Subject: Survey drone for our field crews

We map forest tracks, power lines and river banks for regional authorities, mostly far from any runway. We need an electric drone with wings that takes off and lands vertically in a small clearing. We expect to put 40 a year into service.

It has to fly 30 km in still air on one charge, and work in wind up to 15 m/s and at -35 to +40 °C, with light snow or drizzle. It should carry up to 1.5 kg of parcels or instruments slung under the belly. Take-off mass with that load must stay under 6 kg.

One person carries it in an estate car and makes it ready without tools, so no packed piece may be longer than 1.1 m. Assembled, it may be at most 1.7 m across. Changing the battery must need no tools either.

Every crew has an action camera in a diving case. Its hinge has two 3 mm fingers, 15 mm across, on an M5 screw. The camera must look anywhere from 15° above the aircraft's level line to straight down. Setting it by hand before the flight is enough. The pilot also needs a live forward view. Our ground stations use 5.8 GHz for data and video and 2.4 GHz for control. Our chargers are for six-cell, 22.2 V lithium packs.

The builder is a light-engineering firm with machining, welding, sheet metal, woodwork, plastics forming and moulding, and several kinds of printing. It buys in castings, extrusions, tube, rubber and electronics. It doesn't laminate composites.

**Design reasoning**

**What it has to lift**

My mass budget is 3.27 kg with the camera. Plastic skins will probably bring that to about 3.7 kg, so I size for 3.7 kg empty and 5.2 kg, or 51 N, with 1.5 kg slung. Wind of 15 m/s means cruising at about 20 m/s, or the aircraft won't come home upwind.

The obvious layout is four lift rotors and a cruise propeller. One motor with its propeller and controller weighs about 0.2 kg, so five sets instead of three add 0.4 kg. That is half of what the 6 kg limit leaves me, and four of them would be idle in cruise. A tail-sitter needs no extra motors, but it turns the slung load and the camera through 90° and stands badly in wind.

I choose three rotors on upright axes, and the whole aircraft leans forward to cruise. The fuselage stands 10° nose up on the ground, so at 10° of lean it lies level in the airstream. The front arms are wings themselves, set 8° nose up to the fuselage, and the rear wing is set at 4°. Together they have 0.215 m². At 20 m/s the dynamic pressure is 245 Pa, so carrying 36 N takes a lift coefficient of 36 / (245 × 0.215) = 0.68. With the full load it would be 0.97, which is too much to count on. The rotors always keep a share of the weight: at 10° of lean, each newton forward brings 1 / tan 10° = 5.7 N up.

The front motors stand 900 mm apart and the tail rotor 787 mm behind them. The balance point belongs a third of the way back. The hooks lie ahead of it, so with the full load each front rotor carries about 18 N and the tail 15 N. I take 432 mm propellers on 400 KV outrunners, rated at 0.4 N m with 0.6 N m peak. I estimate 28 N each at peak. Torque and thrust rise together, so loaded hover takes 0.6 × 18/28 = 0.39 N m. That is almost the motor's whole continuous rating.

**Yaw from a hanging tail rotor**

Roll and pitch come from differences in thrust. For yaw I tilt the tail rotor sideways, 35° each way. Tilting the front rotors would need two servos at the ends of long arms. The tail motor hangs under the boom, so its wake is clear of the fuselage. On top, it would blow on to a body 40 mm wide.

At 20 m/s I estimate the propeller's rolling moment at 0.68 N m, pulsing to 1.35. A servo small enough for the boom gives 0.6 N m lasting and 1.4 peak, so direct drive fails. I put its shaft 4.5 mm under the tilt axis and let an 8 mm crank drive an acetal block in a slot of the rocker. That gears it by 1.49 to 1.56, and at the worst end 0.6 × 1.49 = 0.89 N m. I count on 0.85 after friction, with 2 N m peak. The rocker turns on a 4 mm pin in two ball bearings, so thrust doesn't load the servo's shaft.

Hanging the rotor costs ground clearance. The blades stand 85 mm above the ground when level and touch it at about 25° of tilt. Two range finders in the belly therefore let the autopilot hold the tilt to 15° below half a metre, which leaves 30 mm. The lower reading counts, since a single finder that read too high would free the full 35° and put the blades into the ground. At 15° the tail still gives 15 × sin 15° × 0.56 m = 2.2 N m of yaw.

**Carrying the arms**

Each arm hangs on a carbon tube, 11.9 mm outside and 10 inside. At 28 N and a level distance of 418 mm from the motor to the spar's socket, the moment is 11.7 N m. The section modulus is 83 mm³, so the stress is 141 MPa, which is modest beside the 500 MPa or so that such carbon tube bears. Both tubes plug into one milled aluminium block, so their bending passes the thin skin by. The motors stand ahead of that block, so it also wants to pitch. Two plywood frames 37 mm apart hold it, one with 190 N down and the other with 135 N up, each in its own plane.

The wings slide on one aluminium joiner, 10 mm with a 2 mm wall. A loaded panel lifts 17 N at 277 mm from the joint: 4.7 N m on 85 mm³ is 55 MPa, against a yield of 276 MPa. A dowel clocks each arm and wing, and a sprung over-centre latch holds it home. The plugs in the joints mate on the way in.

**Plastic skins on carbon, at -35 °C**

Laminate would be lighter, but this builder can't make it. Printed skins would be slow in such large, thin shells. I form the skins from ABS, 1 mm thick, in hollow moulds that give a true outside. Forty sets a year pay for simple moulds. The arm's section is symmetric, so the top skin of one arm is the bottom skin of the other, and two moulds make all four.

Against carbon, ABS shrinks 0.5% at -35 °C and grows 0.18% at +40 °C. On a 317 mm arm skin that is 1.6 mm and 0.6 mm. If it were bonded at both ends it would buckle or tear loose. So tube and skin are joined at one end only. The tubes slide in the ribs, and the skin slides on the motor seat with a gap of almost 1 mm.

Frames, ribs and trays are laser-cut birch plywood, and tabs locate the trays in the frames. Root fittings, legs, tail cradle and other knotty shapes are sintered PA12, which needs no tools at this volume. The bearing housing is turned, because nylon wouldn't keep two bearing seats in line.

**Power, heat and wiring**

The pack has twelve 21700 cells, 22.2 V and 10 Ah, and warms itself in the cold. I size wiring and cooling for 45 A in loaded hover. At 12 mΩ a cell that makes 45² × 0.036 = 73 W in the pack. In a 13-minute flight with no air, 0.95 kg of pack would gain about 60 K on top of a 40 °C day. So a 40 mm fan draws air through sixteen holes in the chin, over the boards and down between the cells, and out of sixteen more in the belly. I estimate cells just under 77 °C, still to be tested. If the fan fails they could near 100 °C and catch fire, so the autopilot must be set to land the aircraft when the pack reads 10 K below the cell maker's limit. With no air the pack gains 60 / 13 = 4.6 K a minute in loaded hover, so that leaves two minutes to come down. On a 40 °C day a limit under 87 °C shortens the longest loaded hover.

Leads run inside the hollow arms and down the boom. The compass sits out in the port wing, away from the power leads. A 5.8 GHz dipole stands in a blade on the port flank, and a 2.4 GHz whip on the starboard wing. Motors, controllers, servo, autopilot, radios and latches are all bought. Two open stubs on the boom let in cooling air and have sockets for fins.

**Building and servicing**

Frames, block, trays and boom tube are bonded in a jig with the harness laid in, and then the two fuselage halves close round them. Most of what may need changing comes later: electronics through the hatch, the tail hinge under a cover with two screws, the tail controller behind a door with one. The magnetic hatch lifts off with a fingertip, and the pack comes out by a loop once its leads are unplugged and two straps are open.

**Check against the brief**

- Payload of 1.5 kg: not shown, as the front motors hover at 0.39 of their rated 0.4 N m by estimate, without the parachute. Long loaded hover on a hot day has to be tested; if they overheat, larger motors must go in. With the camera on, a parcel slung below it has only about 50 mm of height above the ground and blocks the view down, so bulky loads fly without it, which the buyer has yet to agree to.
- Take-off mass under 6 kg: about 5.2 kg by estimate, before parachute, wider feet and any longer legs; to be weighed with them.
- Width: met, 1.5 m of 1.7 m over the wing tips. Longest packed piece: met, the fuselage at 0.92 m of 1.1 m with its propeller turned across.
- No tools for rigging or battery: met, with latches, straps and plugs worked by hand.
- Small clearing: it rises upright, but grass or stones over 30 mm can reach the tilted tail blades. Longer legs or a landing mat must be settled.
- Range of 30 km: to be flown. At 20 m/s it takes 25 minutes, and 80% of 222 Wh allows 426 W on average. The drag, and so the power, has to be worked out first.
- Wind of 15 m/s: missed on the ground, to be tested in the air. Cruise leaves 5 m/s in hand. On the ground the stand is narrow, with the tipping line only 84 mm from the balance point. A gust could tip it on to turning blades, so the front feet must stand wider, by a spread to be worked out for 15 m/s; that adds some mass. Head to wind, the wings take 36 × (15/20)² = 20 N or more off the empty aircraft's 36 N. Wider front feet don't keep it from tipping back on to the tail rotor, so that must be checked too.
- -35 to +40 °C: the slip joints cover the movement along the carbon tubes; the shorter bonds and the cells' temperature are to be tested.
- Snow and drizzle: the hatch has a gasket and the belly has drains, but the motors are open, and the fan draws damp air over the power board, which still needs a sealing coat. To be tested.
- Camera: met, 15° up to 90 + 10 = 100° down between stops, held by friction, with the 3 mm fingers in 3.2 mm slots on an M5 screw. In hover the nose stands 10° up, so a stop at 90° would end the view 10° short of straight down. Live view, radio bands and 22.2 V: met by the flight camera, both radios and the six-cell pack.
- 40 a year: suits forming, laser cutting and sintering.

Yaw hangs on one servo. That saves mass, but it could hurt someone by failing. A parachute must open when yaw or any rotor is lost, with the rotors stopped; its mass has to be worked out against the front motors' small reserve. It can't fill near the ground, so people must keep clear at take-off and landing.

The model below still lacks the parachute, the wider feet, the power board's sealing coat, and longer legs or a landing mat, and they hold up its release.

design.py (build123d, millimetres) builds the pieces and their assembly, and ends with product, the parts list, where each made piece names the folder of its shop programs. Its other words: bodies: what moves as one, the first standing still; joins: how the copies of a body hold; joints: a tree, each at 0 in the pose drawn; holds_by: the pair that keeps a setting, or hand, or load; stops: copies that meet at the end of a range; loops: pins that close a linkage; cables: drawn only; order: each copy with the way it comes from, and how far; show: about six seconds of the product at work; yearly: how many are made in a year; spec: the ratings, loads, sizes and flows of such a product; drives: what moves each axis; tools: tool points with their payload; balances: it walks, flies, swims or balances. Part 1 of 4:

FILE: design.py
"""A winged tricopter for aerial survey.

The airframe has its own frame, AIRFRAME: x to port, y aft along the fuselage, z up. It stands nose up,
so that it lies level when the aircraft leans forward to cruise. Sided pieces are drawn for port.
"""
import math
from bisect import bisect
from collections import namedtuple
from functools import cache

from build123d import *


# ---------------------------------------------------------------- layout
NOSE_UP = 10
AIRFRAME = Pos(0, -55, 268) * Rot(-NOSE_UP, 0, 0)
MOTOR_X, MOTOR_Z = 450, 290  # mounting faces of the front motors
PORT_BLADES, STARBOARD_BLADES, TAIL_BLADES = 27, -14, -21
BOND = 0.2  # glue line
SEAM = BOND / 2

# ---------------------------------------------------------------- fuselage: station, half width, bottom, top
HULL = [(4, 0, -2, -2), (16, 16, -22, 13), (43, 30, -35, 27), (93, 46, -49, 43), (161, 55, -58, 57), (240, 58, -60, 65),
        (319, 56, -55, 66), (397, 48, -45, 61), (476, 38, -33, 54), (555, 28, -22, 48), (653, 21, -12, 42),
        (751, 20, -8, 39), (840, 21, -6, 38), (894, 18, 0, 33), (923, 0, 13, 13)]
NOSE, TAIL = HULL[0][0], HULL[-1][0]
FULLNESS = 2.3  # 2 would be an ellipse
HULL_SKIN = 1.0
KEEL_GAIN = 0.13  # the sheet is drawn less at keel and spine, and stays that much thicker
HATCH_LINE = [(-6, 14), (12, 8), (45, 2), (92, 4), (155, 15), (234, 29), (311, 42), (340, 49), (353, 59), (358, 76)]

# ---------------------------------------------------------------- arm and wing: station, leading edge, chord, height above and below the chord
ARM_ROWS = [(35, 3, 200, 11.5, 11.5), (70, -4, 173, 11, 11), (110, -12, 148, 10.5, 10.5), (170, -22, 121, 9.5, 9.5),
            (280, -44, 93, 8.5, 8.5), (410, -75, 57, 7.5, 7.5)]
ARM = Pos(0, 106, -7.5) * Rot(0, -2.8, 0) * Rot(-8, 0, 0)
WING_ROWS = [(20, -7, 170, 17.5, 6), (200, 45, 137, 14, 5), (450, 135, 94, 10, 3.5), (690, 218, 58, 6, 2.5),
             (730, 235, 40, 4, 2), (745, 243, 20, 2.2, 1.5), (750, 246, 8, 1.2, 1.1)]
WING = Pos(0, 355, 28) * Rot(0, -2.1, 0) * Rot(-4, 0, 0)
FOIL_SKIN, FOIL_SEAM = 1.0, 0.08
TRAILING_EDGE = 0.6  # half its thickness


def through(rows, x):
    """The row at x, on curves that pass through all the rows and never overshoot them."""
    i = min(max(bisect([r[0] for r in rows], x) - 1, 0), len(rows) - 2)
    step = rows[i + 1][0] - rows[i][0]
    t, out = (x - rows[i][0]) / step, []
    for c in range(1, len(rows[0])):
        rates = [(b[c] - a[c]) / (b[0] - a[0]) for a, b in zip(rows, rows[1:])]
        slopes = [rates[0], *(2 * p * q / (p + q) if p * q > 0 else 0 for p, q in zip(rates, rates[1:])), rates[-1]]
        out.append((1 + 2 * t) * (1 - t) ** 2 * rows[i][c] + t * t * (3 - 2 * t) * rows[i + 1][c]
                   + t * (1 - t) * step * ((1 - t) * slopes[i] - t * slopes[i + 1]))
    return out


def curve(points, tangents=None):
    return Edge.make_spline([Vector(p) for p in points], tangents, parameters=list(range(len(points))), scale=False)


def closed(edge, *corners):
    """The edge, and straight lines from its end by the corners back to its start."""
    points = [edge @ 1, *map(Vector, corners), edge @ 0]
    return Wire([edge, *(Edge.make_line(a, b) for a, b in zip(points, points[1:]))])


def hull_row(y, inset=0.0):
    """Half width, middle height and half height at station y, inset below the outer skin."""
    turn = lambda at, lost: math.acos(1 - 2 * (at - NOSE - lost) / (TAIL - NOSE - 2 * lost))
    half, bottom, top = through([(turn(r[0], 0), *r[1:]) for r in HULL], turn(y, inset))
    skin, ends = min(max(inset, 0), HULL_SKIN), 0.55 * math.cos(turn(y, inset)) ** 8  # keeps the skin even round nose and tail
    flank, keel = inset - skin * ends, inset + skin * (KEEL_GAIN * (1 - ends) - ends)
    return max(half - flank, 0.6), (top + bottom) / 2, max((top - bottom) / 2 - keel, 0.6)


def hull_side(y, inset=0.0, side=1):
    """One side of the section at y, from the spine down to the keel."""
    half, mid, high = hull_row(y, inset)
    half, points = half - SEAM, []
    for k in range(13):
        s, c = math.sin(math.pi * k / 12), math.cos(math.pi * k / 12)
        r = (abs(s) ** FULLNESS + abs(c) ** FULLNESS) ** (-1 / FULLNESS)
        points.append((side * (SEAM + half * r * s), y, mid + high * r * c))
    pace, draft = side * half * math.pi / 12, -0.006 * high
    return curve(points, [Vector(pace, 0, draft), Vector(-pace, 0, draft)])


def hull_stations(inset=0.0):
    """Stations that crowd toward nose and tail."""
    turns = [0.03 + (math.pi - 0.06) * k / 40 for k in range(41)]
    return [NOSE + inset + (TAIL - NOSE - 2 * inset) * (1 - math.cos(t)) / 2 for t in turns]


def hull_section(y, inset=0.0):
    """The whole section at y, as one smooth ring."""
    half, mid, high = hull_row(y, inset)
    points = []
    for k in range(24):
        s, c = math.sin(math.pi * k / 12), -math.cos(math.pi * k / 12)
        r = (abs(s) ** FULLNESS + abs(c) ** FULLNESS) ** (-1 / FULLNESS)
        points.append(Vector(half * r * s, y, mid + high * r * c))
    return Wire([Edge.make_spline(points, periodic=True, parameters=list(range(25)))])


@cache
def hull(inset=0.0):
    """The fuselage as a solid, inset below its outer skin."""
    return Solid.make_loft([hull_section(y, inset) for y in hull_stations(inset)])


def hull_z(x, y, side, inset=0.0):
    """Height of the top (side 1) or the belly (side -1) at x, y."""
    half, mid, high = hull_row(y, inset)
    return mid + side * high * (1 - abs(x / half) ** FULLNESS) ** (1 / FULLNESS)


def hull_x(y, z, inset=0.0):
    """Half width at station y and height z."""
    half, mid, high = hull_row(y, inset)
    return half * (1 - abs((z - mid) / high) ** FULLNESS) ** (1 / FULLNESS)


def on_hull(x, y, side):
    """The plane that touches the top or the belly at x, y; its z points out."""
    at = lambda u, v: Vector(u, v, hull_z(u, v, side))
    across, along = at(x + 0.1, y) - at(x - 0.1, y), at(x, y + 0.1) - at(x, y - 0.1)
    return Plane(at(x, y), x_dir=across, z_dir=across.cross(along) * side)


def foil_z(u, height):
    """Height of a four-digit aerofoil at the share u of its chord."""
    u = min(max(u, 0), 1)
    return 10 * height * (0.2969 * math.sqrt(u) - 0.126 * u - 0.3516 * u ** 2 + 0.2843 * u ** 3 - 0.1036 * u ** 4) + TRAILING_EDGE * u


def foil_side(rows, x, side, inset=0.0):
    """Points from leading to trailing edge on the upper (1) or lower (-1) face; with inset, on the inside of a skin that thick."""
    lead, chord, *heights = through(rows, x)
    height = heights[side < 0]
    turns = [math.pi * k / 16 for k in range(17)]

    def z(y):
        return min(foil_z((y + inset * math.cos(t)) / chord, height) - inset * math.sin(t) for t in turns)

    def runs_out(inner, outer):
        for _ in range(24):
            middle = (inner + outer) / 2
            inner, outer = (middle, outer) if z(middle) > 0 else (inner, middle)
        return inner

    first, last = (runs_out(0.3 * chord, 0), runs_out(0.3 * chord, chord)) if inset else (0, chord)
    places = [first + (last - first) * (1 - math.cos(t / 2)) for t in turns]
    return [Vector(x, lead + y, side * z(y)) for y in places]


def foil_section(rows, x, inset=0.0):
    upper, lower = foil_side(rows, x, 1, inset), foil_side(rows, x, -1, inset)
    if not inset:
        return closed(curve(lower[::-1] + upper[1:]))
    upper, lower = upper[1:-1], lower[1:-1]
    return Wire([curve(upper), Edge.make_line(upper[-1], lower[-1]), curve(lower[::-1]), Edge.make_line(lower[0], upper[0])])


def spaced(first, last, count):
    return [first + (last - first) * k / (count - 1) for k in range(count)]


def foil(rows, stations, inset=0.0):
    """A length of arm or wing as a solid; with inset, what fits inside its skins."""
    return Solid.make_loft([foil_section(rows, x, inset) for x in stations])


def crowded(first, last, count):
    """Stations that crowd toward the last."""
    return [first + (last - first) * math.sin(t) / math.sin(1.5) for t in spaced(0, 1.5, count)]


def rod(start, end, diameter):
    start, end = Vector(start), Vector(end)
    return Solid.make_cylinder(diameter / 2, (end - start).length, Plane(start, z_dir=end - start))


def box(x0, x1, y0, y1, z0, z1):
    return Solid.make_box(x1 - x0, y1 - y0, z1 - z0, Plane((x0, y0, z0)))


def moved(place, point):
    return (place * Pos(point)).position


def bore(plane, diameter, below, above):
    """A round bar on the plane's z axis."""
    return rod(plane.origin - plane.z_dir * below, plane.origin + plane.z_dir * above, diameter)


def other_side(place):
    """The place of the starboard twin of what stands at place."""
    p = Plane(place)
    flip = lambda v: Vector(-v.X, v.Y, v.Z)
    return Plane(flip(p.origin), x_dir=-flip(p.x_dir), z_dir=flip(p.z_dir)).location


def both_sides(place):
    return [place, other_side(place)]


def hatch_line(lift):
    """The edge of the hatch opening as seen from the side, moved into the opening by lift."""
    line = Edge.make_spline([Vector(0, y, z) for y, z in HATCH_LINE])
    shares = [*spaced(0, 0.8, 17), *spaced(0.82, 1, 13)]
    return [line @ t + Vector(1, 0, 0).cross(line % t) * lift for t in shares]


@cache
def over_hatch_line(lift):
    """All that lies over the edge of the hatch opening."""
    edge = Edge.make_spline(hatch_line(lift))
    side = Face(closed(edge, (0, (edge @ 1).Y, 100), (0, (edge @ 0).Y, 100)))
    return Solid.extrude(Pos(-80, 0, 0) * side, (160, 0, 0))


# ---------------------------------------------------------------- inside of the fuselage
PLY, THIN_PLY, TAB_PLAY = 3, 2, 0.3
FRAME_BOND, ARM_FRAME_BOND = 0.16, 0.19  # glue lines; the skin is least even where it is drawn deepest
STRIP_W, STRIP_T, STRIP_RUNS = 12, 0.5, [(72, 512, -1), (668, 762, -1), (370, 762, 1)]  # behind the seam: from, to, keel or spine
INSIDE = HULL_SKIN + BOND  # where pieces that are bonded into the skin begin
NOSE_FRAME_Y, SPAR_FRAME_Y, ARM_FRAME_Y, BAY_FRAME_Y, WING_FRAME_Y, LEG_FRAME_Y = 67, 146, 186, 372, 446, 556  # front faces
DECK_Z, TRAY_Z, PLATE_Z, SHELF_Z = -31, -17, -2, 37  # undersides
DECK_TABS, TRAY_TABS, SHELF_TABS, TAB_W = 28, 72, 30, 12  # centre to centre
TRAY_GAP, TRAY_SLIDE, TRAY_EARS = 7, 1.2, (324, 364)  # its gaps to the skins and to the arm frame, and where two ears reach the skins
SILL_TOP, SILL_BOTTOM, SILL_FOOT, HATCH_GAP = -2, -4.5, -12, 0.4  # from the edge of the opening
SILL_W, SILL_WEB, HATCH_WALL = 7, 3, 1.2  # from the outer skin
GASKET_T = 3.5
HATCH_MAGNETS = [(side * x, y) for x, y in ((42.3, 280), (43, 150)) for side in (1, -1)]
HATCH_GUIDES, GUIDE_T, GUIDE_PLAY, GUIDE_TAPER = (110, 290), 2.4, 0.3, 4  # y of each pair
THUMB_NOTCH, THUMB_FLOOR = (255, 32.8, 36, 26, 10), -47.5  # y, z, length, width and turn, and x of its floor; under the hatch's starboard edge
DRAIN_X, DRAIN_Y = 9, 366  # ahead of the bay frame, where water gathers
BOOM_TUBE_D, BOOM_TUBE_Y, BOOM_TUBE_Z, BOOM_TUBE_L = 16, 441, 14, 330
BOOM_LEADS = (15, 21)  # x and z where the leads of the tail's speed controller pass the leg frame
# Twelve 21700 cells, three wide, two long and two high. The pack goes in at 267 and slides aft as far as 298 to trim the balance
BATTERY, BATTERY_Y, BATTERY_IN, BATTERY_EDGE, BATTERY_ROOM = (67, 146, 50), 290, 267, 3, 3  # it has that room all round on its way in
CELL_D, CELL_GAP, VENT_W, VENT_L = 21, 2, 12, 130  # air runs down between the columns of cells
STRAP_Y, STRAP_PITCH, STRAP_W, STRAP_T = 272, 66, 20, 1.5
BOARD, BOARD_Y, BOARD_HOLES, BOARD_STANDOFF = (60, 68, 1.6), 106, 45, 8
BOARD_Z = DECK_Z + PLY + BOARD_STANDOFF
Connector = namedtuple("Connector", "length width height grip pitch pin hole")
XT60, XT90 = Connector(16, 8.2, 14, 8, 7.2, 3.5, 4.5), Connector(22.3, 10.3, 21, 10, 10.9, 4.5, 6.2)  # AMASS XT60 and XT90
# Kind, x, y and turn on the board
POWER = {"battery": (XT90, 0, 27.5, 0), "port": (XT60, 23, 4, 90), "starboard": (XT60, -23, 4, 90), "tail": (XT60, -11.5, 4, 90)}
AUTOPILOT, AUTOPILOT_Y, GEL = (55, 38, 15), (SPAR_FRAME_Y + ARM_FRAME_Y + PLY) / 2, 3
AUTOPILOT_Z = PLATE_Z + THIN_PLY + GEL
SWITCH_Y, SWITCH_Z, SWITCH_D, SWITCH_L = 328, -5, 7, 11  # in the starboard flank
RADIO_X, RADIO_Y, GNSS_Y = 42, 270, 398
# The fan draws air in at the chin, over the boards, down through the pack and the data radio's fins, and blows it out at the belly.
# 1.5 litres a second through the pack keep its cells under 77 C, in a whole flight of hover at 45 A on a day of 40 C
FAN, FAN_Z, FAN_BORE, FAN_HOLES = (40, 40, 15), -40, 38, 32
FAN_SCREWS = [(way * FAN_HOLES / 2, STRAP_Y + way * FAN_HOLES / 2) for way in (1, -1)]
DUCT, DUCT_WALL, DUCT_SHELF, DUCT_BRANCH = (56, 44), 1.2, 2, 4.5  # between the straps; the branch to the radio is that deep
VENT_D, VENT_PITCH, VENT_X, VENT_ROWS, INLET_Y = 8, 10.4, (11.5, 21.5), 4, 114
VENTS = [(x, y + (k - (VENT_ROWS - 1) / 2) * VENT_PITCH) for y in (INLET_Y, STRAP_Y) for x in VENT_X for k in range(VENT_ROWS)]
RANGE_FINDERS, RANGE_FINDER_D, RANGE_FINDER_L = [on_hull(x, 410, -1) for x in (-15.5, 15.5)], 14, 12  # they look at the ground

# ---------------------------------------------------------------- arm roots and wing roots
ARM_JOINT, WING_JOINT, ROOT_BAND, SPIGOT = 64, 52, 16, 10  # stations of the joints, and the root rib's outer band
ARM_SKIN_FROM, ARM_SKIN_TO, WING_SKIN_FROM, WING_TIP = ARM_JOINT + ROOT_BAND, 398, WING_JOINT + ROOT_BAND, WING_ROWS[-1][0]
ARM_RIBS, WING_RIBS = (170, 280), (220, 330, 440, 550)
# Against carbon, a skin of ABS shrinks by 0.5% at -35 C and grows by 0.18% at 40 C. So skin and tube are bonded at one end only:
# the tubes slide in ribs and frames, and the arm's skins slide on the motor seat's spigot, short of its shoulder
SKIN_GAP = 0.8
ARM_SPAR_D, ARM_SPAR_FROM, ARM_SPAR_TO, ARM_SPAR_Y, ARM_SWEEP = 12, 9, 418, 48, 16.8  # y at the joint
ARM_WAY = Vector(math.cos(math.radians(ARM_SWEEP)), -math.sin(math.radians(ARM_SWEEP)), 0)
ARM_PLUG_Y, ARM_PLUG, ARM_DOWEL_Y = 23, (18, 7.5, 16), 140
DOWEL_D, DOWEL_HOLE, DOWEL_OUT, ARM_DOWEL_IN, WING_DOWEL_IN = 4, 4.3, 10, 14, 10
# Each socket at a joint lies with its flange on a shoulder of the stub. It is bedded in silicone with arm or wing home, so that it
# stands in line with its plug and gives a little; spar and dowel have found their holes before the contacts meet
SOCKET_ROOM, SOCKET_LEAD_IN = 0.7, 0.6
ARM_FLANGE, WING_FLANGE = (2, 3.5, 2), (1.3, 0, 1.5)  # how far it stands out, how far behind the socket's face, and its thickness
ARM_LATCH_Y, WING_LATCH_Y = 118, 106
LATCH_SCREWS = (-2.7, 9.1, 13.5)  # the keeper's, then the two of the base
WING_SPAR_D, WING_SPAR = 8, (Vector(58, 50, 5.7), Vector(565, 199, 2.5))
TIP_SPAR_D, SPAR_LAP = 5.9, (415, 455)  # where the wing grows thin, a smaller tube is bonded into the spar
JOINER_D, JOINER_WALL, JOINER_L, JOINER_CHAMFER, JOINER_Y, JOINER_Z = 10, 2, 232, 0.8, 440, 30
SLEEVE_D, SLEEVE_WALL, SLEEVE_HALF = 12, 0.9, WING_JOINT - 2
WING_DOWEL_Y, WING_DOWEL_Z, WING_PLUG_Y, WING_PLUG_Z = 490, 22.5, 470, 26
WING_PLUG_X, WING_PLUG_D, WING_PLUG_L, PLUG_NOSE = WING_JOINT - 0.5, 6, 9, (3.6, 4)  # the aerial's to starboard, the compass's to port
COMPASS, COMPASS_X = (20, 16, 5), WING_RIBS[1] - 12  # in the port wing, 300 mm from pack and power leads
PEG_D, ARM_PEG_IN, WING_PEG_IN = 6, 4, 2.2  # two pegs of each stub find holes in the flank
ARM_PEGS, WING_PEGS = [(175, -14.5), (262, -26.7)], [(390, 29), (WING_DOWEL_Y, WING_DOWEL_Z)]  # y and z
BLOCK_BOTTOM, BLOCK_TOP, BLOCK_W, BLOCK_END = -25.5, -4, 17, 44
BLOCK_FRONT, BLOCK_BACK, BLOCK_NOTCH = 23, 24, (12, 7)  # where its front feet begin and its rear feet end, and the notch between those
BLOCK_THREAD, BLOCK_LEAD_IN, LEAD_IN = 7, 0.8, 0.3
FRONT_BLOCK_SCREWS, REAR_BLOCK_SCREWS = ([(side * x, z) for side in (-1, 1) for z in (BLOCK_BOTTOM + 4, BLOCK_TOP - 4)] for x in (30, 18))
WHIP_X, WHIP_Y, WHIP_L, WHIP_LEAN = 425, 196, 55, 60  # on the starboard wing
SEAT = Pos(MOTOR_X, 0, MOTOR_Z)
ARM_IN_SEAT = SEAT.inverse() * AIRFRAME * ARM
SEAT_ROWS = [(-30, -17, 27, -17), (0, -17, 20, -12), (16, -16, 17, -11), (23, -6, 8, -10)]  # x, front, back, underside
SEAT_FLOOR, WASHER_T, SEAT_PIN_X = 5.5, 0.5, 409
SEAT_BOTTOM, CUSHION_T, TIE_BRIDGE = -18, 6, 1.6
ESC_Z, ESC_W, ESC_H, ESC_PLATE, ESC_FROM, ESC_TO, TIES = SEAT_BOTTOM - CUSHION_T, 25, 7, 2, -33, 8, (-19, 0)
ESC_INLET, ESC_PLUG_D, ESC_PLUG_L = (-39.5, -12.8, -2.5), 9, 7  # where its socket meets the plug, beside the capacitors
SINK, SINK_BASE, SINK_FINS, SINK_X = (36, 20, 18), 2, 6, -11.5  # on the tail's speed controller
TIE_W, TIE_T = 2.5, 1

# ---------------------------------------------------------------- motors and propellers
MOTOR_D, MOTOR_H, MOTOR_HOLES, MOTOR_SHAFT = 44.7, 31, 25, 4  # four M3 on a 25 mm circle
MOTOR_SCREWS = [(MOTOR_HOLES / 2 * math.cos(math.radians(a)), MOTOR_HOLES / 2 * math.sin(math.radians(a))) for a in (45, 135, 225, 315)]
PROP_D, PROP_PITCH, PROP_HUB_D, PROP_HUB_H, PROP_SCREWS, PROP_PLATE_T, COUNTERSINK = 432, 147, 20.5, 4, 12, 3, 6.8
# radius, leading edge, trailing edge, thickness
BLADE = [(8, 6, -6, 3.4), (11, 8.2, -8.2, 3.6), (18, 9.5, -9.5, 3.6), (30, 11, -11, 3.4), (45, 13, -19, 3), (60, 14, -25, 2.8), (76, 14.5, -27, 2.6),
         (120, 14.5, -22, 2.2), (150, 14, -18, 1.8), (183, 13, -12, 1.4), (203, 11.5, -8, 1.2), (212, 8, -5, 1), (PROP_D / 2, 3, -1, 0.8)]

# ---------------------------------------------------------------- tail: its frame has the tilt axis as y
TILT_Y, TILT_Z, TILT_POSE, TILT_RANGE = 853, 12, 6, 35
TILT = Pos(0, TILT_Y, TILT_Z)
ROCKER = AIRFRAME * TILT * Rot(0, TILT_POSE, 0)
MOTOR_DROP, PLATFORM_T, ROCKER_W, CHEEK_R, CHEEK_FLARE = 14, 3, 24, 8.5, -7
CHEEKS, TILT_PIN_D, TILT_STOP = (-16, -12.5, 16, 21), 4, 40  # faces from front to back
# The servo's shaft lies under the tilt axis, and its crank drives a block in a slot of the front cheek: 54 degrees of the servo give 35.
# That multiplies its torque by 1.48 to 1.56, against a rolling moment of the propeller of 0.68 N m, pulsing to 1.35, at 20 m/s
SERVO_DROP, CRANK_R, DRIVE_PIN_D, HORN_T, HORN_GAP = 4.5, 8, 5, 3.5, 0.3
DRIVE_BLOCK, DRIVE_PLAY, SLOT_TOP, SLOT_DEPTH, SLOT_CORNER = (9, 7, 4), 0.06, -6.5, 4, 2
SLOT_PLAY = 0.1  # comes off the acetal block, which grows in its slot when warm
HORN_FACE = CHEEKS[0] - HORN_GAP
TAIL_SEAT = Rot(NOSE_UP, 0, 0) * Pos(0, 0, -MOTOR_DROP)  # the motor hangs plumb from the rocker
BEARING_D, BEARING_SEAT, HOUSING_D, HOUSING_L, HOUSING_Y = 9, 8.99, 12, 25.5, 1.75
HOUSING_RIM_D, HOUSING_PROUD, RIM_EDGE = 13.5, 0.5, 0.2  # the housing stands out of its boss at both ends, at the rear with a rim
SERVO, SERVO_FACE, SERVO_BOTTOM, SPLINE_D = (15, 32, 35), HORN_FACE - 7, -SERVO_DROP - 8.5, 6
SERVO_LUGS = [(SERVO_FACE + y, z) for y, z in ((-35.5, -5), (-35.5, 12), (3.5, 12))]
LUG_D, LUG_T, SERVO_SLIDE = 7, 2, 8.5  # the servo goes in from below, that far ahead of its place
SERVO_PLUG, SERVO_PLUG_IN, SERVO_PLUG_GRIP = (10.5, 12, 2.6), 4, 0.03  # in the servo's front end, in line with the boom tube
HULL_END, COLLAR = 774, (764, 780)  # the tail cover begins here, and lies on a collar of the cradle
COLLAR_BOND, COLLAR_HALF = 0.18, 17.5  # its glue line, and flats at its flanks
TAIL_NOTCH = [(768, 2), (798, 3), (822, 10), (850, 14), (868, 13.8), (881, 6.5), (888, -10)]  # the lower edge of the cover
TAIL_SCREWS = [on_hull(x, 796, 1) for x in (12.5, -12.5)]
CRADLE_WALL, CRADLE_TOP, CRADLE_BOTTOM, CRADLE_CHIN, HEAD_HALF = 2, 24, -12, 3, 14.5  # in the tail's frame
CRADLE_NECK, CRADLE_BROW = -17.2, -7  # where it narrows to its head, and where that begins to slope
COVER_SLIDE = 66  # the cover is drawn that far aft, and then lifts off over the cradle's head
TAIL_BEAD_Y, TAIL_BEAD_W, TAIL_BEAD_H, TAIL_BEAD_FROM = 827, 3, 0.7, (12, 23)  # a low bead on each shoulder of the cover, and its inner x and lowest z
TAIL_ESC = Pos(0, 610, BOOM_TUBE_Z - BOOM_TUBE_D / 2) * Rot(0, 0, 90)
DOOR, DOOR_GAP = (613.5, -14.5, 97, 16, 5.6), 0.3  # under that speed controller: y, z, length, width and turn
DOOR_END, DOOR_SCREW, DOOR_LUG_W = DOOR[0] + DOOR[2] / 2, on_hull(0, 572, -1), 7
STUB = Pos(0, 719, 18) * Rot(0, -29, 0)
STUB_L, STUB_ROOT, STUB_END, STUB_WALL = 41, (76, 17), (58, 15), 1.5
STUB_HOLES = [(-14, 8), (22, 4)]  # y and diameter: cooling air, and the socket's lead

# ---------------------------------------------------------------- legs: share of the length, chord, thickness
FRONT_LEG_ROOT, FRONT_FOOT = Vector(27, 311, -47), Vector(143, 191, -237)
FRONT_LEG = [(-0.12, 25, 10.4), (0.5, 23, 9.9), (0.75, 22, 9.5), (0.9, 21, 6.4), (0.97, 16, 4), (1, 5, 1.6)]
REAR_LEG_ROOT, REAR_FOOT = Vector(0, 534, -25), Vector(0, 631, -160.2)
REAR_LEG = [(-0.12, 29, 12), (0.2, 24.5, 9.6), (0.5, 20, 9), (0.82, 14.5, 8.5), (0.93, 12, 5.6), (0.98, 9, 3.5), (1, 3, 1.6)]
LEG_ROD_D, LEG_ROD_IN, LEG_ROD_OUT, LEG_FLANGE, LEG_SCREW_SEAT = 6, 34, 181, 2.6, 2.2
REAR_ROD_D, REAR_ROD_IN, REAR_ROD_OUT = 5, 28, 127
ROD_PLAY, ROD_ROOM, ESCAPE_D, ESCAPE_PITCH = 0.4, 5, 4, 45  # a rod's bore is that much wider and longer; escape holes in the trailing edge
REAR_ROD_HOLE, REAR_BOSS_D, REAR_WEB, REAR_WEB_TOP = 9, 13, 3, 2
LEG_WAY, REAR_LEG_WAY = (FRONT_FOOT - FRONT_LEG_ROOT).normalized(), (REAR_FOOT - REAR_LEG_ROOT).normalized()
LEG_BOSS_D, LEG_WEB, SOCKET_WALL = 15, 2.6, 1.8
FRONT_LEG_SCREWS = [on_hull(side * x, y, -1) for side in (1, -1) for x, y in ((24, 337), (11, 314))]
REAR_LEG_SCREWS = [on_hull(x, y, -1) for x in (9.5, -9.5) for y in (522, 546)]
INSERT_D, INSERT_L, INSERT_SUNK, CLEAR_M3 = 4, 4, 1.7, 3.4

# ---------------------------------------------------------------- under the belly
BELLY_Z, BELLY_T, BELLY_BEND, BELLY_HALF, BELLY_FROM, BELLY_TO = -63, 1.5, 2, 43, 180, 236  # top face of the plate
HOOK_FROM, HOOK_TO, HOOK_DROP = 212, 226, 21
BELLY_SCREWS, BELLY_INSERT_Z = [(x, y) for x in (9, -9) for y in (196, 226)], -56.5
DAMPERS, DAMPER_D, DAMPER_L = [(x, y) for x in (20, -20) for y in (194, 220)], 13, 20
MOUNT_TOP, MOUNT_T, MOUNT_FLOOR = BELLY_Z - BELLY_T - DAMPER_L, 12, 4
PIVOT = Pos(0, 211, -120)
FINGER_T, FINGER_PITCH, FINGER_R, CASE_TOP, PITCH_UP = 3, 3.1, 7.5, 10, 15  # the usual action camera hinge, M5
PITCH_DOWN = 90 + NOSE_UP  # straight down in hover too
FLIGHT_CAMERA = Pos(32, 139, -73)
CAMERA_LEAD_HOLE, GROMMET = on_hull(31, 170, -1), (4, 6, 9, 1.5)  # its bore, groove, flanges and their thickness
AERIAL_Y, AERIAL_T, AERIAL_LEAD_Z = 339, 4, 10
DIPOLE, DIPOLE_X = (3, 0.8, 25), 57.8  # half a wave at 5.8 GHz
PILOT, LARGE_PILOT = 1.7, 2.3  # for thread-forming screws of 2.2 and 2.9 mm

# ---------------------------------------------------------------- bought units
MOTOR_BASE, BELL_TOP, STATOR_D, STATOR_TEETH, MAGNETS, TUBE_D, MOTOR_BEARINGS = 5.5, 21.5, 40, 18, 22, 13, (1, 18)
LEAD_PITCH, BULLET_PITCH, BULLET_END, CAPS_END = 3.2, 7, 27, -43
CASE, CASE_WALL, CASE_AT = (67, 28, 47), 2.5, (0, -1, -33.5)  # the action camera's diving case, from the pitch axis
LENS_AT, PORT, DISPLAY_AT = (-16.5, -40.5), (33, 31, 11), (18, -40)
PLAY = 0.1  # comes off the spar that slides into the spar block
RADIO, RADIO_FINS, FIN_H, GNSS_D, GNSS_H = (11, 46, 24), 9, 5.5, 42, 11
# Upright JST sockets, of which no two take the same plug: x and y on the board, kind and height
BOARD_LEADS = {"autopilot": (-9, -27, "GH 6", 4.2), "servo": (3.5, -27.5, "VH 2", 9.4), "camera": (12.5, -27, "GH 2", 4.2)}
AUTOPILOT_SOCKETS = [(x, y) for x in (21, -21) for y in (-15, -9, -3, 3, 9, 15)] + [(11, 15), (11, 9), (-11, 15), (-11, 9), (-11, 3)]
DAMPER_NUT, KEEPER_H, KEEPER_SHANK, KEEPER_HEAD = 5, 1.9, 3.8, 5.4
LATCH_T, LATCH_W, LEVER_W, BAIL_WIRE, BAIL_W, BAIL_Z = 0.8, 5.6, 3.9, 1, 8.6, 0.8  # the bail's legs lie that far apart
LEVER_PIVOT, BAIL_PIVOT, CLIP_AT = (1.9, 3.4), (5.4, 2.3), (2.3, 5.1)  # x and z; shut, the bail's pull passes 1.6 under the lever's pivot
TRUNNION_D, CLIP_WIRE = 2, 0.6
# Two springs of 10 N/mm draw the joint shut with 20 N, and with 30 N at dead centre; thrust pulls an arm outward with 4 N
SPRING_D, SPRING_WIRE, SPRING_FREE, SPRING_FITTED = 2.5, 0.5, 7.5, 6.5
FIN_SOCKET = Pos(34.5, 6.6, 3.4)  # in the tail stub


def arm_line(x, y_at_joint=ARM_SPAR_Y):
    """The point at station x on a line along the arm's spar."""
    return Vector(ARM_JOINT, y_at_joint, 0) + ARM_WAY * ((x - ARM_JOINT) / ARM_WAY.X)


def arm_plane(x, y_at_joint=ARM_SPAR_Y):
    """Square to the spar there, with z outboard."""
    return Plane(arm_line(x, y_at_joint), x_dir=Vector(0, 0, 1).cross(ARM_WAY), z_dir=ARM_WAY)


def arm_wires(x):
    """The middle of the three wires that run ahead of the spar."""
    return arm_line(x) - Vector(0, through([(ARM_JOINT, ARM_SPAR_Y - ARM_PLUG_Y), (170, 19), (280, 14), (ARM_SKIN_TO, 13.2)], x)[0], 0)


def in_wing(x, y, z):
    """A point on a line that crosses the fuselage, in the wing's frame."""
    return moved(WING.inverse(), (x, y, z))


def latch_place(rows, joint, y):
    lead, chord, height, _ = through(rows, joint)
    z = lambda at: foil_z((at - lead) / chord, height)
    return Pos(joint, y, z(y) + 0.6) * Rot(math.degrees(math.atan2(z(y + 1) - z(y - 1), 2)), 0, 0)


def frame_place(y):
    """A frame lies flat in its own coordinates; this stands it up with its front face at y."""
    return Plane((0, y + PLY, 0), x_dir=(1, 0, 0), z_dir=(0, -1, 0)).location


def rib_place(x):
    return Plane((x, 0, 0), x_dir=(0, 1, 0), z_dir=(1, 0, 0)).location


def along(start, end):
    return Plane(start, z_dir=Vector(end) - Vector(start)).location


def magnet_plane(x, y):
    line = Edge.make_spline(hatch_line((SILL_TOP + HATCH_GAP) / 2))
    t = min(spaced(0.3, 0.9, 601), key=lambda t: abs((line @ t).Y - y))
    return Plane(line @ t + Vector(x, 0, 0), x_dir=(1, 0, 0), z_dir=Vector(1, 0, 0).cross(line % t))


def on_flank(y, z, side=1):
    """The plane at a point of the flank, with its z straight outboard."""
    return Plane((side * hull_x(y, z), y, z), z_dir=(side, 0, 0))


def whip_plane():
    lead, chord, height, _ = through(WING_ROWS, WHIP_X)
    at = lambda y: Vector(-WHIP_X, y, foil_z((y - lead) / chord, height))
    return Plane(at(WHIP_Y), x_dir=(1, 0, 0), z_dir=Vector(1, 0, 0).cross(at(WHIP_Y + 1) - at(WHIP_Y - 1)))


def compass_place():
    """On the inside of the lower skin, in line with the ribs' openings."""
    def at(x, y):
        lead, chord, _, lower = through(WING_ROWS, x)
        return Vector(x, y, FOIL_SKIN + BOND - foil_z((y - lead) / chord, lower))

    x, y = COMPASS_X, wing_duct(COMPASS_X).Y
    outward, aft = at(x + 1, y) - at(x - 1, y), at(x, y + 1) - at(x, y - 1)
    return Plane(at(x, y), x_dir=outward, z_dir=outward.cross(aft)).location


def crank_turn(tilt):
    """The servo's angle at that tilt of the rocker."""
    return tilt + math.degrees(math.asin(SERVO_DROP / CRANK_R * math.sin(math.radians(tilt))))


def crank_reach(tilt):
    """How far the drive pin then lies from the tilt axis."""
    return SERVO_DROP * math.cos(math.radians(tilt)) + CRANK_R * math.cos(math.radians(crank_turn(tilt) - tilt))


def switch_plane():
    at = lambda dy, dz: Vector(-hull_x(SWITCH_Y + dy, SWITCH_Z + dz), SWITCH_Y + dy, SWITCH_Z + dz)
    aft = at(1, 0) - at(-1, 0)
    return Plane(at(0, 0), x_dir=aft, z_dir=(at(0, 1) - at(0, -1)).cross(aft))


MAGNET_PLANES = [magnet_plane(x, y) for x, y in HATCH_MAGNETS]
ARM_LATCH, WING_LATCH = latch_place(ARM_ROWS, ARM_JOINT, ARM_LATCH_Y), latch_place(WING_ROWS, WING_JOINT, WING_LATCH_Y)
FLIP = Rot(180, 0, 0)
ON_FLOOR = (Align.CENTER, Align.CENTER, Align.MIN)
HANGING = (Align.CENTER, Align.CENTER, Align.MAX)


# ================================================================ fuselage
def hull_half(side):
    return Solid.make_loft([closed(hull_side(y, 0, side)) for y in hull_stations()])


def flank_windows():
    """Openings in each flank as seen from the side, (y, z, length, width, turn): arm spar, arm plug, wing joiner."""
    spar, plug = moved(ARM, arm_line(53.5)), moved(ARM, arm_line(51, ARM_PLUG_Y))
    return [(spar.Y, spar.Z, 16, 15, 0), (plug.Y, plug.Z, 24, 11, -8), (JOINER_Y, JOINER_Z, 13, 12.5, 0)]


def hull_holes(side):
    """Drilled holes of one half: a plane on the skin with its z outward, and the diameter."""
    leg = FRONT_LEG_ROOT + LEG_WAY * 3
    holes = [(p, CLEAR_M3) for p in FRONT_LEG_SCREWS + REAR_LEG_SCREWS] + [(on_hull(side * DRAIN_X, DRAIN_Y, -1), 3)]
    holes += [(Plane((x, y, hull_z(x, y, -1)), z_dir=(0, 0, -1)), CLEAR_M3) for x, y in BELLY_SCREWS]
    holes += [(on_hull(side * leg.X, leg.Y, -1), 11), (CAMERA_LEAD_HOLE, GROMMET[1]), (switch_plane(), SWITCH_D + BOND)]
    for y, d in STUB_HOLES:
        stub = STUB if side > 0 else other_side(STUB)
        holes.append((Plane(moved(stub, (side * 21, y, 0)), z_dir=Plane(stub).x_dir * side), d))
    holes += [(on_flank(y, z, side), PEG_D + BOND) for y, z in ARM_PEGS + WING_PEGS]
    holes += [(on_flank(AERIAL_Y, AERIAL_LEAD_Z), 2.5), (on_flank(WING_PLUG_Y, WING_PLUG_Z, side), WING_PLUG_D + 2)]
    holes += [(on_hull(side * x, y, -1), VENT_D) for x, y in VENTS] + [(p, RANGE_FINDER_D + BOND) for p in RANGE_FINDERS]
    holes += [(on_hull(side * SEAM, REAR_LEG_ROOT.Y - 1, -1), REAR_ROD_HOLE)]
    return [(p, d) for p, d in holes if p.origin.X * side > 0]


def edge_openings(side):
    """Openings that run into an edge of the half, in the same form."""
    return [DOOR] + [THUMB_NOTCH] * (side < 0)


def through_hull(y, z, length, width, turn, less=0.0):
    """All that lies behind an opening as seen from the side, less a margin."""
    with BuildPart() as prism:
        with BuildSketch(Plane.YZ):
            with Locations((y, z)):
                SlotOverall(length - 2 * less, width - 2 * less, rotation=turn)
        extrude(amount=80, both=True)
    return prism.part


def make_fuselage_half(side):
    with BuildPart() as half:
        add(hull_half(side))
        add(hull(HULL_SKIN), mode=Mode.SUBTRACT)
        add(over_hatch_line(0), mode=Mode.SUBTRACT)
        add(box(-80, 80, HULL_END, TAIL + 5, -80, 80), mode=Mode.SUBTRACT)
        add([through_hull(*opening) for opening in flank_windows() + edge_openings(side)], mode=Mode.SUBTRACT)
        add([bore(p, d, 4, 3) for p, d in hull_holes(side)], mode=Mode.SUBTRACT)
    return half.part


def make_tail_cover():
    """Undo its two screws, draw it aft off the cradle and lift it: servo, hinge and motor lie open."""
    with BuildPart() as cover:
        add(hull() & box(-40, 40, HULL_END + DOOR_GAP, TAIL + 5, -40, 60))
        inner, lowest = TAIL_BEAD_FROM
        add([hull(-TAIL_BEAD_H) & box(x, x + 30 - inner, TAIL_BEAD_Y, TAIL_BEAD_Y + TAIL_BEAD_W, lowest, 60) for x in (inner, -30)])
        add(hull(HULL_SKIN), mode=Mode.SUBTRACT)
        with BuildSketch(Plane.YZ):
            add(Face(closed(Edge.make_spline([Vector(p) for p in TAIL_NOTCH]), (TAIL_NOTCH[0][0], -30))))
        extrude(amount=40, both=True, mode=Mode.SUBTRACT)
        add([bore(p, 2.5, 4, 3) for p in TAIL_SCREWS], mode=Mode.SUBTRACT)
    return cover.part


def make_boom_door():
    # A fork at its rear end takes the skin's edge, and one screw holds its front
    with BuildPart() as door:
        add((hull() & through_hull(*DOOR, DOOR_GAP)) - hull(HULL_SKIN))
        add((hull(-1.3) & box(-4, 4, DOOR_END - 7, DOOR_END + 3, -30, 0)) - hull(INSIDE + 1.3))
        add((hull(-BOND) & box(-6, 6, DOOR_END - 1.5, DOOR_END + 5, -30, 0)) - hull(INSIDE + 0.1), mode=Mode.SUBTRACT)
        add(bore(DOOR_SCREW, 2.5, 3, 3), mode=Mode.SUBTRACT)
        # The heat sink stands out through this window, and the tail rotor draws air in along its fins and out of the open tail
        with BuildSketch(Plane.XY):
            with Locations((0, TAIL_ESC.position.Y + SINK_X + 2)):
                RectangleRounded(SINK[1] + 3, SINK[0] + 7, 2)
        extrude(amount=-30, mode=Mode.SUBTRACT)
    return door.part


def seam_room(first, last, half=STRIP_W / 2 + TAB_PLAY):
    """Room for the strip behind the seam of the halves, from station to station."""
    return box(-half, half, first, last, -80, 80) - hull(INSIDE + STRIP_T + SEAM)


def seam_notches(y, *sides):
    """The same room in the frame at y, at the keel (side -1) or the spine (side 1)."""
    half, notches = STRIP_W / 2 + TAB_PLAY, []
    for side in sides:
        z = side * min(side * hull_z(half, at, side, INSIDE + STRIP_T + SEAM) for at in (y, y + PLY))
        notches.append(Pos(0, round(z, 1) + side * 5) * Face.make_rect(2 * half, 10))
    return notches


def hatch_room(inset):
    """What lies inset under the skin, and as far behind the thumb recess."""
    y, _, length, *_ = THUMB_NOTCH
    more = inset - SILL_WEB / 2
    return hull(inset) - box(-80, THUMB_FLOOR + more, y - length / 2 - more, y + length / 2 + more, 0, 80)


def thumb_recess(wall=0.0):
    """The hollow for a fingertip under the hatch's edge, and with wall the cup round it."""
    return through_hull(*THUMB_NOTCH, -wall) & box(-90, THUMB_FLOOR + wall, NOSE, BAY_FRAME_Y, -80, 80)


def hatch_z(y, lift=0.0):
    """Height of the opening's edge at station y, moved into the opening by lift."""
    return through([(p.Y, p.Z) for p in hatch_line(lift)[:22]], y)[0]


def hatch_guide(y, side):
    """A tapered tab that enters the sill and centres the hatch, on a rib under its wall."""
    z = hatch_z(y)
    x = min(hull_x(at, hatch_z(at, SILL_TOP), SILL_W) for at in (y - GUIDE_T / 2, y + GUIDE_T / 2)) - GUIDE_PLAY
    tip = x - GUIDE_TAPER
    corners = [(tip - 1, z - 10), (tip, z - 10), (x, z - 4), (x, z + 1.2), (x + 9, z + 1.2), (x + 9, z + 30), (tip - 1, z + 30)]
    with BuildPart() as guide:
        with BuildSketch(Plane.XZ.offset(-y)):
            Polygon(*[(side * u, v) for u, v in corners][::side], align=None)
        extrude(amount=GUIDE_T / 2, both=True)
        add(hull(HATCH_WALL / 2), mode=Mode.INTERSECT)
    return guide.part


def magnet_boss(plane, way, inset):
    """A cup for a magnet above (way 1) or below the plane, on a web that reaches the wall clear of the gasket."""
    with BuildPart() as boss:
        with BuildSketch(plane.offset(way * 1.6)):
            with Locations((math.copysign(6, plane.origin.X), 0)):
                Rectangle(12, 6)
        extrude(amount=way * 2.4)
        add(hull(inset), mode=Mode.INTERSECT)
        with BuildSketch(plane.offset(way * SEAM)):
            Circle(4.5)
        extrude(amount=way * 4.2)
    return boss.part


def magnet_pockets():
    return [bore(plane, 6 + BOND, 3 + SEAM, 3 + SEAM) for plane in MAGNET_PLANES]


def battery_way():
    """The room of the pack as it is lifted out."""
    with BuildSketch(Plane.XY.offset(TRAY_Z)) as outline:
        with Locations((0, BATTERY_IN)):
            RectangleRounded(BATTERY[0] + 2 * BATTERY_ROOM, BATTERY[1] + 2 * BATTERY_ROOM, BATTERY_EDGE + BATTERY_ROOM)
    return Solid.extrude(outline.sketch.face(), (0, 0, 100))


def make_hatch_sill():
    # An angle section bonded under the edge of the opening; it seats the gasket and four magnets
    with BuildPart() as sill:
        cup = thumb_recess(SILL_WEB / 2)
        add(hull(INSIDE) & (over_hatch_line(SILL_FOOT) + cup))
        for room in (over_hatch_line(SILL_TOP), hatch_room(SILL_W), thumb_recess(), battery_way()):
            add(room, mode=Mode.SUBTRACT)
        add([room - over_hatch_line(SILL_BOTTOM) for room in (hull(SILL_WEB) - cup, box(-40, 40, 0, 14, -20, 20))], mode=Mode.SUBTRACT)
        add([magnet_boss(plane, -1, SILL_WEB - 1) for plane in MAGNET_PLANES])
        add(magnet_pockets(), mode=Mode.SUBTRACT)
    return sill.part


def make_hatch():
    with BuildPart() as hatch:
        add(hull() & over_hatch_line(HATCH_GAP))
        add((hull(HATCH_WALL) & over_hatch_line(HATCH_GAP + 1.5)) + (hatch_room(SILL_W - 1) & over_hatch_line(-1)), mode=Mode.SUBTRACT)
        with BuildSketch(Plane.YZ):  # the tongue hooks under the sill
            Polygon((21, 15), (21, 0.3), (15.5, 1.8), (15.5, 0.3), (23, -1.7), (23, 16), align=None)
        extrude(amount=4, both=True)
        add([magnet_boss(plane, 1, HATCH_WALL / 2) for plane in MAGNET_PLANES])
        add([hatch_guide(y, side) for y in HATCH_GUIDES for side in (1, -1)])
        add(magnet_pockets(), mode=Mode.SUBTRACT)
    return hatch.part


def frame_outline(y, bond=FRAME_BOND, flank=0.0):
    """What fits inside the skin at both faces of the frame at y, laid flat, with flank more room at its sides."""
    rows = [hull_row(at, HULL_SKIN + bond) for at in (y, y + PLY)]
    half, top, bottom = min(r[0] for r in rows), min(r[1] + r[2] for r in rows), max(r[1] - r[2] for r in rows)
    points = []
    for k in range(24):
        s, c = math.sin(math.pi * k / 12), -math.cos(math.pi * k / 12)
        r = (abs(s) ** FULLNESS + abs(c) ** FULLNESS) ** (-1 / FULLNESS)
        points.append(Vector((half - flank) * r * s, (top + bottom) / 2 + (top - bottom) / 2 * r * c))
    return Face(Wire([Edge.make_spline(points, periodic=True)]))


def under_sill(y):
    """Height up to which the frame at y stands under the sill."""
    return round(min(hatch_z(at, SILL_FOOT) for at in (y, y + PLY)) - 0.1, 1)


def mortises(pitch, underside, thick=PLY):
    return [Pos(x - (TAB_W + TAB_PLAY) / 2, underside - TAB_PLAY / 2) * Face(Wire.make_polygon(
        [(0, 0), (TAB_W + TAB_PLAY, 0), (TAB_W + TAB_PLAY, thick + TAB_PLAY), (0, thick + TAB_PLAY)])) for x in (-pitch / 2, pitch / 2)]

def make_nose_frame():
    # It carries the front of the deck
    with BuildPart() as frame:
        with BuildSketch():
            add(frame_outline(NOSE_FRAME_Y, SEAM))
            with Locations((0, under_sill(NOSE_FRAME_Y))):
                Rectangle(120, 80, align=(Align.CENTER, Align.MIN), mode=Mode.SUBTRACT)
                RectangleRounded(52, 25, 10, mode=Mode.SUBTRACT)
            add(mortises(DECK_TABS, DECK_Z), mode=Mode.SUBTRACT)
        extrude(amount=PLY)
    return frame.part


def block_frame(y, opening, slots, screws, window):
    """One of the two frames that the spar block stands between. Two tabs on its upper edge take the avionics plate."""
    z, length, width = window
    with BuildPart() as frame:
        with BuildSketch():
            add(frame_outline(y, ARM_FRAME_BOND))
            with Locations((0, under_sill(y))):
                Rectangle(130, 80, align=(Align.CENTER, Align.MIN), mode=Mode.SUBTRACT)
            with Locations((0, PLATE_Z)):
                RectangleRounded(opening, 30, 3, align=(Align.CENTER, Align.MIN), mode=Mode.SUBTRACT)
                with GridLocations(DECK_TABS, 0, 2, 1):
                    Rectangle(TAB_W, 2 * THIN_PLY)
            add(slots + seam_notches(y, -1), mode=Mode.SUBTRACT)
            with Locations(*screws):
                Circle(CLEAR_M3 / 2, mode=Mode.SUBTRACT)
            with Locations((0, z)):
                SlotOverall(length, width, mode=Mode.SUBTRACT)
        extrude(amount=PLY)
    return frame.part


def make_spar_frame():
    # The motors stand ahead of the spar block. At full thrust this frame holds it down with 190 N and the arm frame
    # holds it up with 135 N, each in its own plane
    return block_frame(SPAR_FRAME_Y, 88, mortises(DECK_TABS, DECK_Z), FRONT_BLOCK_SCREWS, (-40, 64, 9))


def make_arm_frame():
    # The main frame: spar block and battery tray meet on it
    return block_frame(ARM_FRAME_Y, 94, mortises(TRAY_TABS, TRAY_Z), REAR_BLOCK_SCREWS, (-38, 64, 14))


def make_bay_frame():
    # It closes the battery bay
    with BuildPart() as frame:
        with BuildSketch():
            add(frame_outline(BAY_FRAME_Y))
            add(mortises(TRAY_TABS - 20, TRAY_Z) + mortises(SHELF_TABS, SHELF_Z, THIN_PLY) + seam_notches(BAY_FRAME_Y, -1, 1), mode=Mode.SUBTRACT)
            with Locations((0, 12)):
                RectangleRounded(82, 40, 14, mode=Mode.SUBTRACT)
            with Locations((0, SHELF_Z + 11)):  # the satellite receiver passes here
                RectangleRounded(GNSS_D + 2, GNSS_H + 2, 3, mode=Mode.SUBTRACT)
            with Locations((0, -32)):
                SlotOverall(38, 16, mode=Mode.SUBTRACT)
        extrude(amount=PLY)
    return frame.part


def make_wing_frame():
    # It stands behind the wing joiner and guides the front of the boom tube
    with BuildPart() as frame:
        with BuildSketch():
            add(frame_outline(WING_FRAME_Y, FRAME_BOND, SEAM / 2))
            add(mortises(SHELF_TABS, SHELF_Z, THIN_PLY) + seam_notches(WING_FRAME_Y, -1, 1), mode=Mode.SUBTRACT)
            with Locations((0, BOOM_TUBE_Z)):
                Circle(BOOM_TUBE_D / 2 + SEAM, mode=Mode.SUBTRACT)
            with Locations((0, -13)):
                RectangleRounded(50, 26, 11, mode=Mode.SUBTRACT)
            with Locations((24, BOOM_TUBE_Z), (-24, BOOM_TUBE_Z)):
                Circle(9, mode=Mode.SUBTRACT)
        extrude(amount=PLY)
    return frame.part


def make_leg_frame():
    # It steadies the boom tube and backs the rear leg
    with BuildPart() as frame:
        with BuildSketch():
            add(frame_outline(LEG_FRAME_Y))
            add(seam_notches(LEG_FRAME_Y, 1), mode=Mode.SUBTRACT)
            with Locations(BOOM_LEADS, (-BOOM_LEADS[0], BOOM_LEADS[1])):
                Circle(5, mode=Mode.SUBTRACT)
            with Locations((0, BOOM_TUBE_Z)):
                Circle(BOOM_TUBE_D / 2 + SEAM, mode=Mode.SUBTRACT)
            with Locations((0, -1.8)):
                SlotOverall(31, 10, mode=Mode.SUBTRACT)
            with Locations((0, 33)):
                SlotOverall(26, 12, mode=Mode.SUBTRACT)
            with Locations((0, -22)):  # for the lug of the boom door
                Rectangle(DOOR_LUG_W + 1, 23, mode=Mode.SUBTRACT)
        extrude(amount=PLY)
    return frame.part


def board_screws():
    return [(x, BOARD_Y + y) for x in (-BOARD_HOLES / 2, BOARD_HOLES / 2) for y in (-BOARD_HOLES / 2, BOARD_HOLES / 2)]


def make_deck():
    # The floor of the nose, for the power board
    front, back = NOSE_FRAME_Y + PLY, SPAR_FRAME_Y
    with BuildPart() as deck:
        with BuildSketch():
            Polygon((-26, front), (26, front), (33, back), (-33, back), align=None)
            with Locations((0, front), (0, back)):
                with GridLocations(DECK_TABS, 0, 2, 1):
                    Rectangle(TAB_W, 2 * PLY)
            with Locations(*board_screws()):
                Circle(CLEAR_M3 / 2, mode=Mode.SUBTRACT)
            with Locations((0, BOARD_Y)):
                RectangleRounded(30, 48, 8, mode=Mode.SUBTRACT)
        extrude(amount=PLY)
    return deck.part


def make_battery_tray():
    # It is bonded at its rear end only: to bay frame and leg socket, and by two short ears to the skins, which shrink by 0.9 mm
    # along it at -35 C. Its middle lies on the fan duct and its front tabs slide in the arm frame
    front, back = ARM_FRAME_Y + PLY + TRAY_SLIDE, BAY_FRAME_Y
    edge = [(hull_x(y, TRAY_Z, INSIDE) - TRAY_GAP, y) for y in spaced(front, back, 7)]
    ears = [(hull_x(y, TRAY_Z, HULL_SKIN + SEAM), y) for y in spaced(*TRAY_EARS, 5)]
    with BuildPart() as tray:
        with BuildSketch():
            with BuildLine():
                Spline(*edge)
                Spline(*[(-x, y) for x, y in edge])
                Line(edge[0], (-edge[0][0], front))
                Line(edge[-1], (-edge[-1][0], back))
            make_face()
            Polygon(*ears, *[(-x, y) for x, y in ears[::-1]], align=None)
            for y, pitch, reach in ((front, TRAY_TABS, PLY + 2 * TRAY_SLIDE), (back, TRAY_TABS - 20, PLY)):
                with Locations((-pitch / 2, y), (pitch / 2, y)):
                    Rectangle(TAB_W, 2 * reach)
            with Locations((0, STRAP_Y)):  # four slots for the straps, and the window over the fan
                with GridLocations(BATTERY[0] + 3, STRAP_PITCH, 2, 2):
                    Rectangle(3, STRAP_W + 2, mode=Mode.SUBTRACT)
                RectangleRounded(FAN[0] + 6, FAN[1] + 2, 3, mode=Mode.SUBTRACT)
        extrude(amount=PLY)
    return tray.part


def make_fan_duct():
    # It stands on the belly round the outlets, and the tray closes its top. The fan drops in through the tray's window
    width, length = DUCT
    with BuildPart() as duct:
        for wall, mode in ((0, Mode.ADD), (DUCT_WALL, Mode.SUBTRACT)):
            with BuildSketch(Plane.XY.offset(TRAY_Z)):
                with Locations((0, STRAP_Y)):
                    RectangleRounded(width - 2 * wall, length - 2 * wall, 3 - wall)
            extrude(amount=-50, mode=mode)
            with BuildSketch(Plane.XY.offset(TRAY_Z)):  # the branch, which opens under the radio's fins
                with Locations((width / 2, STRAP_Y)):
                    Rectangle(width + 10, length - 2 * wall)
                with Locations((0, STRAP_Y)):
                    Rectangle(width - 8, length, mode=Mode.SUBTRACT)
            extrude(amount=wall - DUCT_BRANCH - DUCT_WALL, mode=mode)
        with BuildSketch(Plane.XY.offset(FAN_Z)):
            with Locations((0, STRAP_Y)):
                RectangleRounded(width - DUCT_WALL, length - DUCT_WALL, 2.4)
                Circle(FAN_BORE / 2, mode=Mode.SUBTRACT)
        extrude(amount=-DUCT_SHELF)
        with Locations(*[(x, y, FAN_Z) for x, y in FAN_SCREWS]):
            Cylinder(3.3, 8.5, align=HANGING)
            Hole(LARGE_PILOT / 2, 9)
        add(bore(Plane((-12, STRAP_Y - length / 2, FAN_Z + 4), z_dir=(0, 1, 0)), 6, 1, 2), mode=Mode.SUBTRACT)  # for the fan's lead
        add(bore(Plane(on_hull(DRAIN_X, STRAP_Y - length / 2, -1).offset(-INSIDE - 1).origin, z_dir=(0, 1, 0)), 4, 1, 2), mode=Mode.SUBTRACT)  # lets water pass
        add(hull(INSIDE), mode=Mode.INTERSECT)
        add(seam_room(STRAP_Y - length, STRAP_Y + length) & box(-10, 10, 0, TAIL, -70, 0), mode=Mode.SUBTRACT)
    return duct.part


def make_receiver_shelf():
    # It holds the satellite receiver close under the top skin
    front, back = BAY_FRAME_Y + PLY, WING_FRAME_Y
    with BuildPart() as shelf:
        with BuildSketch():
            with Locations((0, (front + back) / 2)):
                Rectangle(SHELF_TABS + TAB_W, back - front)
                with GridLocations(SHELF_TABS, 0, 2, 1):
                    Rectangle(TAB_W, back - front + 2 * PLY)
            with Locations((0, 431)):
                SlotOverall(28, 16, mode=Mode.SUBTRACT)
        extrude(amount=THIN_PLY)
    return shelf.part


def make_avionics_plate():
    # It lies on the two frames over the spar block, and the autopilot stands on it on two gel pads
    length = ARM_FRAME_Y + PLY - SPAR_FRAME_Y
    with BuildPart() as plate:
        with BuildSketch():
            with Locations((0, AUTOPILOT_Y)):
                RectangleRounded(AUTOPILOT[0] + 3, length, 3)
                RectangleRounded(24, 24, 6, mode=Mode.SUBTRACT)
                with GridLocations(DECK_TABS, length, 2, 2):
                    Rectangle(TAB_W + TAB_PLAY, 2 * PLY + TAB_PLAY, mode=Mode.SUBTRACT)
        extrude(amount=THIN_PLY)
    return plate.part


def make_power_board():
    # The bare board, with the holes of screws and power sockets
    with BuildPart() as board:
        with BuildSketch():
            RectangleRounded(*BOARD[:2], 3)
            with GridLocations(BOARD_HOLES, BOARD_HOLES, 2, 2):
                Circle(1.6, mode=Mode.SUBTRACT)
            for kind, x, y, turn in POWER.values():
                with Locations(Pos(x, y) * Rot(0, 0, turn)):
                    with GridLocations(kind.pitch, 0, 2, 1):
                        Circle(kind.hole / 2, mode=Mode.SUBTRACT)
        extrude(amount=BOARD[2])
    return board.part


def block_bore(side):
    """The mouth of a spar's bore in the spar block, with z outward, and the bore's depth."""
    flip = lambda v: Vector(side * v.X, v.Y, v.Z)
    mouth, floor = (flip(moved(ARM, arm_line(x))) for x in (BLOCK_END, ARM_SPAR_FROM - 3))
    return Plane(mouth, z_dir=mouth - floor), (mouth - floor).length


def block_outline():
    """The spar block as seen from above, anticlockwise."""
    mouth = block_bore(1)[0]
    out = Vector(mouth.z_dir.X, mouth.z_dir.Y).normalized()
    aft, end = Vector(-out.Y, out.X) * (BLOCK_W / 2), Vector(mouth.origin.X, mouth.origin.Y)
    reach = lambda p, x: p + out * ((x - p.X) / out.X)
    front, (notch, depth) = SPAR_FRAME_Y + PLY, BLOCK_NOTCH
    port = [reach(end - aft, 7), reach(end - aft, BLOCK_FRONT), Vector(BLOCK_FRONT, front), end + aft * ((front - end.Y) / aft.Y), end + aft,
            reach(end + aft, BLOCK_BACK), Vector(BLOCK_BACK, ARM_FRAME_Y), Vector(notch, ARM_FRAME_Y), Vector(notch, ARM_FRAME_Y - depth)]
    return [(p.X, p.Y) for p in port] + [(-p.X, p.Y) for p in port[::-1]]


def make_spar_block():
    # Both arm spars plug into it, so that their bending passes the skin by. Its four feet are screwed to two frames
    on_foot = lambda v: not SPAR_FRAME_Y + PLY + 0.01 < v.Y < ARM_FRAME_Y - 0.01
    with BuildPart() as block:
        with BuildSketch(Plane.XY.offset(BLOCK_BOTTOM)) as plan:
            Polygon(*block_outline(), align=None)
            fillet([v for v in plan.vertices() if abs(v.X) < BLOCK_BACK + 1 and not on_foot(v)], 5.5)
            fillet([v for v in plan.vertices() if abs(v.X) > BLOCK_END or on_foot(v)], 1)
        extrude(amount=BLOCK_TOP - BLOCK_BOTTOM)
        for side in (1, -1):
            mouth, depth = block_bore(side)
            add(bore(mouth, ARM_SPAR_D, depth, 3), mode=Mode.SUBTRACT)
            with Locations(mouth.offset(-BLOCK_LEAD_IN - 1)):
                Cone(ARM_SPAR_D / 2 - 1, ARM_SPAR_D / 2 + 2, 3, align=ON_FLOOR, mode=Mode.SUBTRACT)
        for y, way, screws in ((SPAR_FRAME_Y + PLY, -1, FRONT_BLOCK_SCREWS), (ARM_FRAME_Y, 1, REAR_BLOCK_SCREWS)):
            with Locations(*[Plane((x, y, z), z_dir=(0, way, 0)) for x, z in screws]):
                Hole(1.5, BLOCK_THREAD)
    return block.part


def make_joiner_sleeve():
    # It crosses the fuselage between the wing stubs
    with BuildPart() as sleeve:
        with BuildSketch(Plane.YZ):
            Circle(SLEEVE_D / 2)
            Circle(SLEEVE_D / 2 - SLEEVE_WALL, mode=Mode.SUBTRACT)
        extrude(amount=SLEEVE_HALF, both=True)
    return sleeve.part


def make_wing_joiner():
    # It slides through the sleeve into both wing roots
    with BuildPart() as joiner:
        with BuildSketch(Plane.YZ):
            Circle(JOINER_D / 2)
            Circle(JOINER_D / 2 - JOINER_WALL, mode=Mode.SUBTRACT)
        extrude(amount=JOINER_L / 2, both=True)
        chamfer(joiner.edges().filter_by(GeomType.CIRCLE).group_by(SortBy.RADIUS)[-1], JOINER_CHAMFER)
    return joiner.part
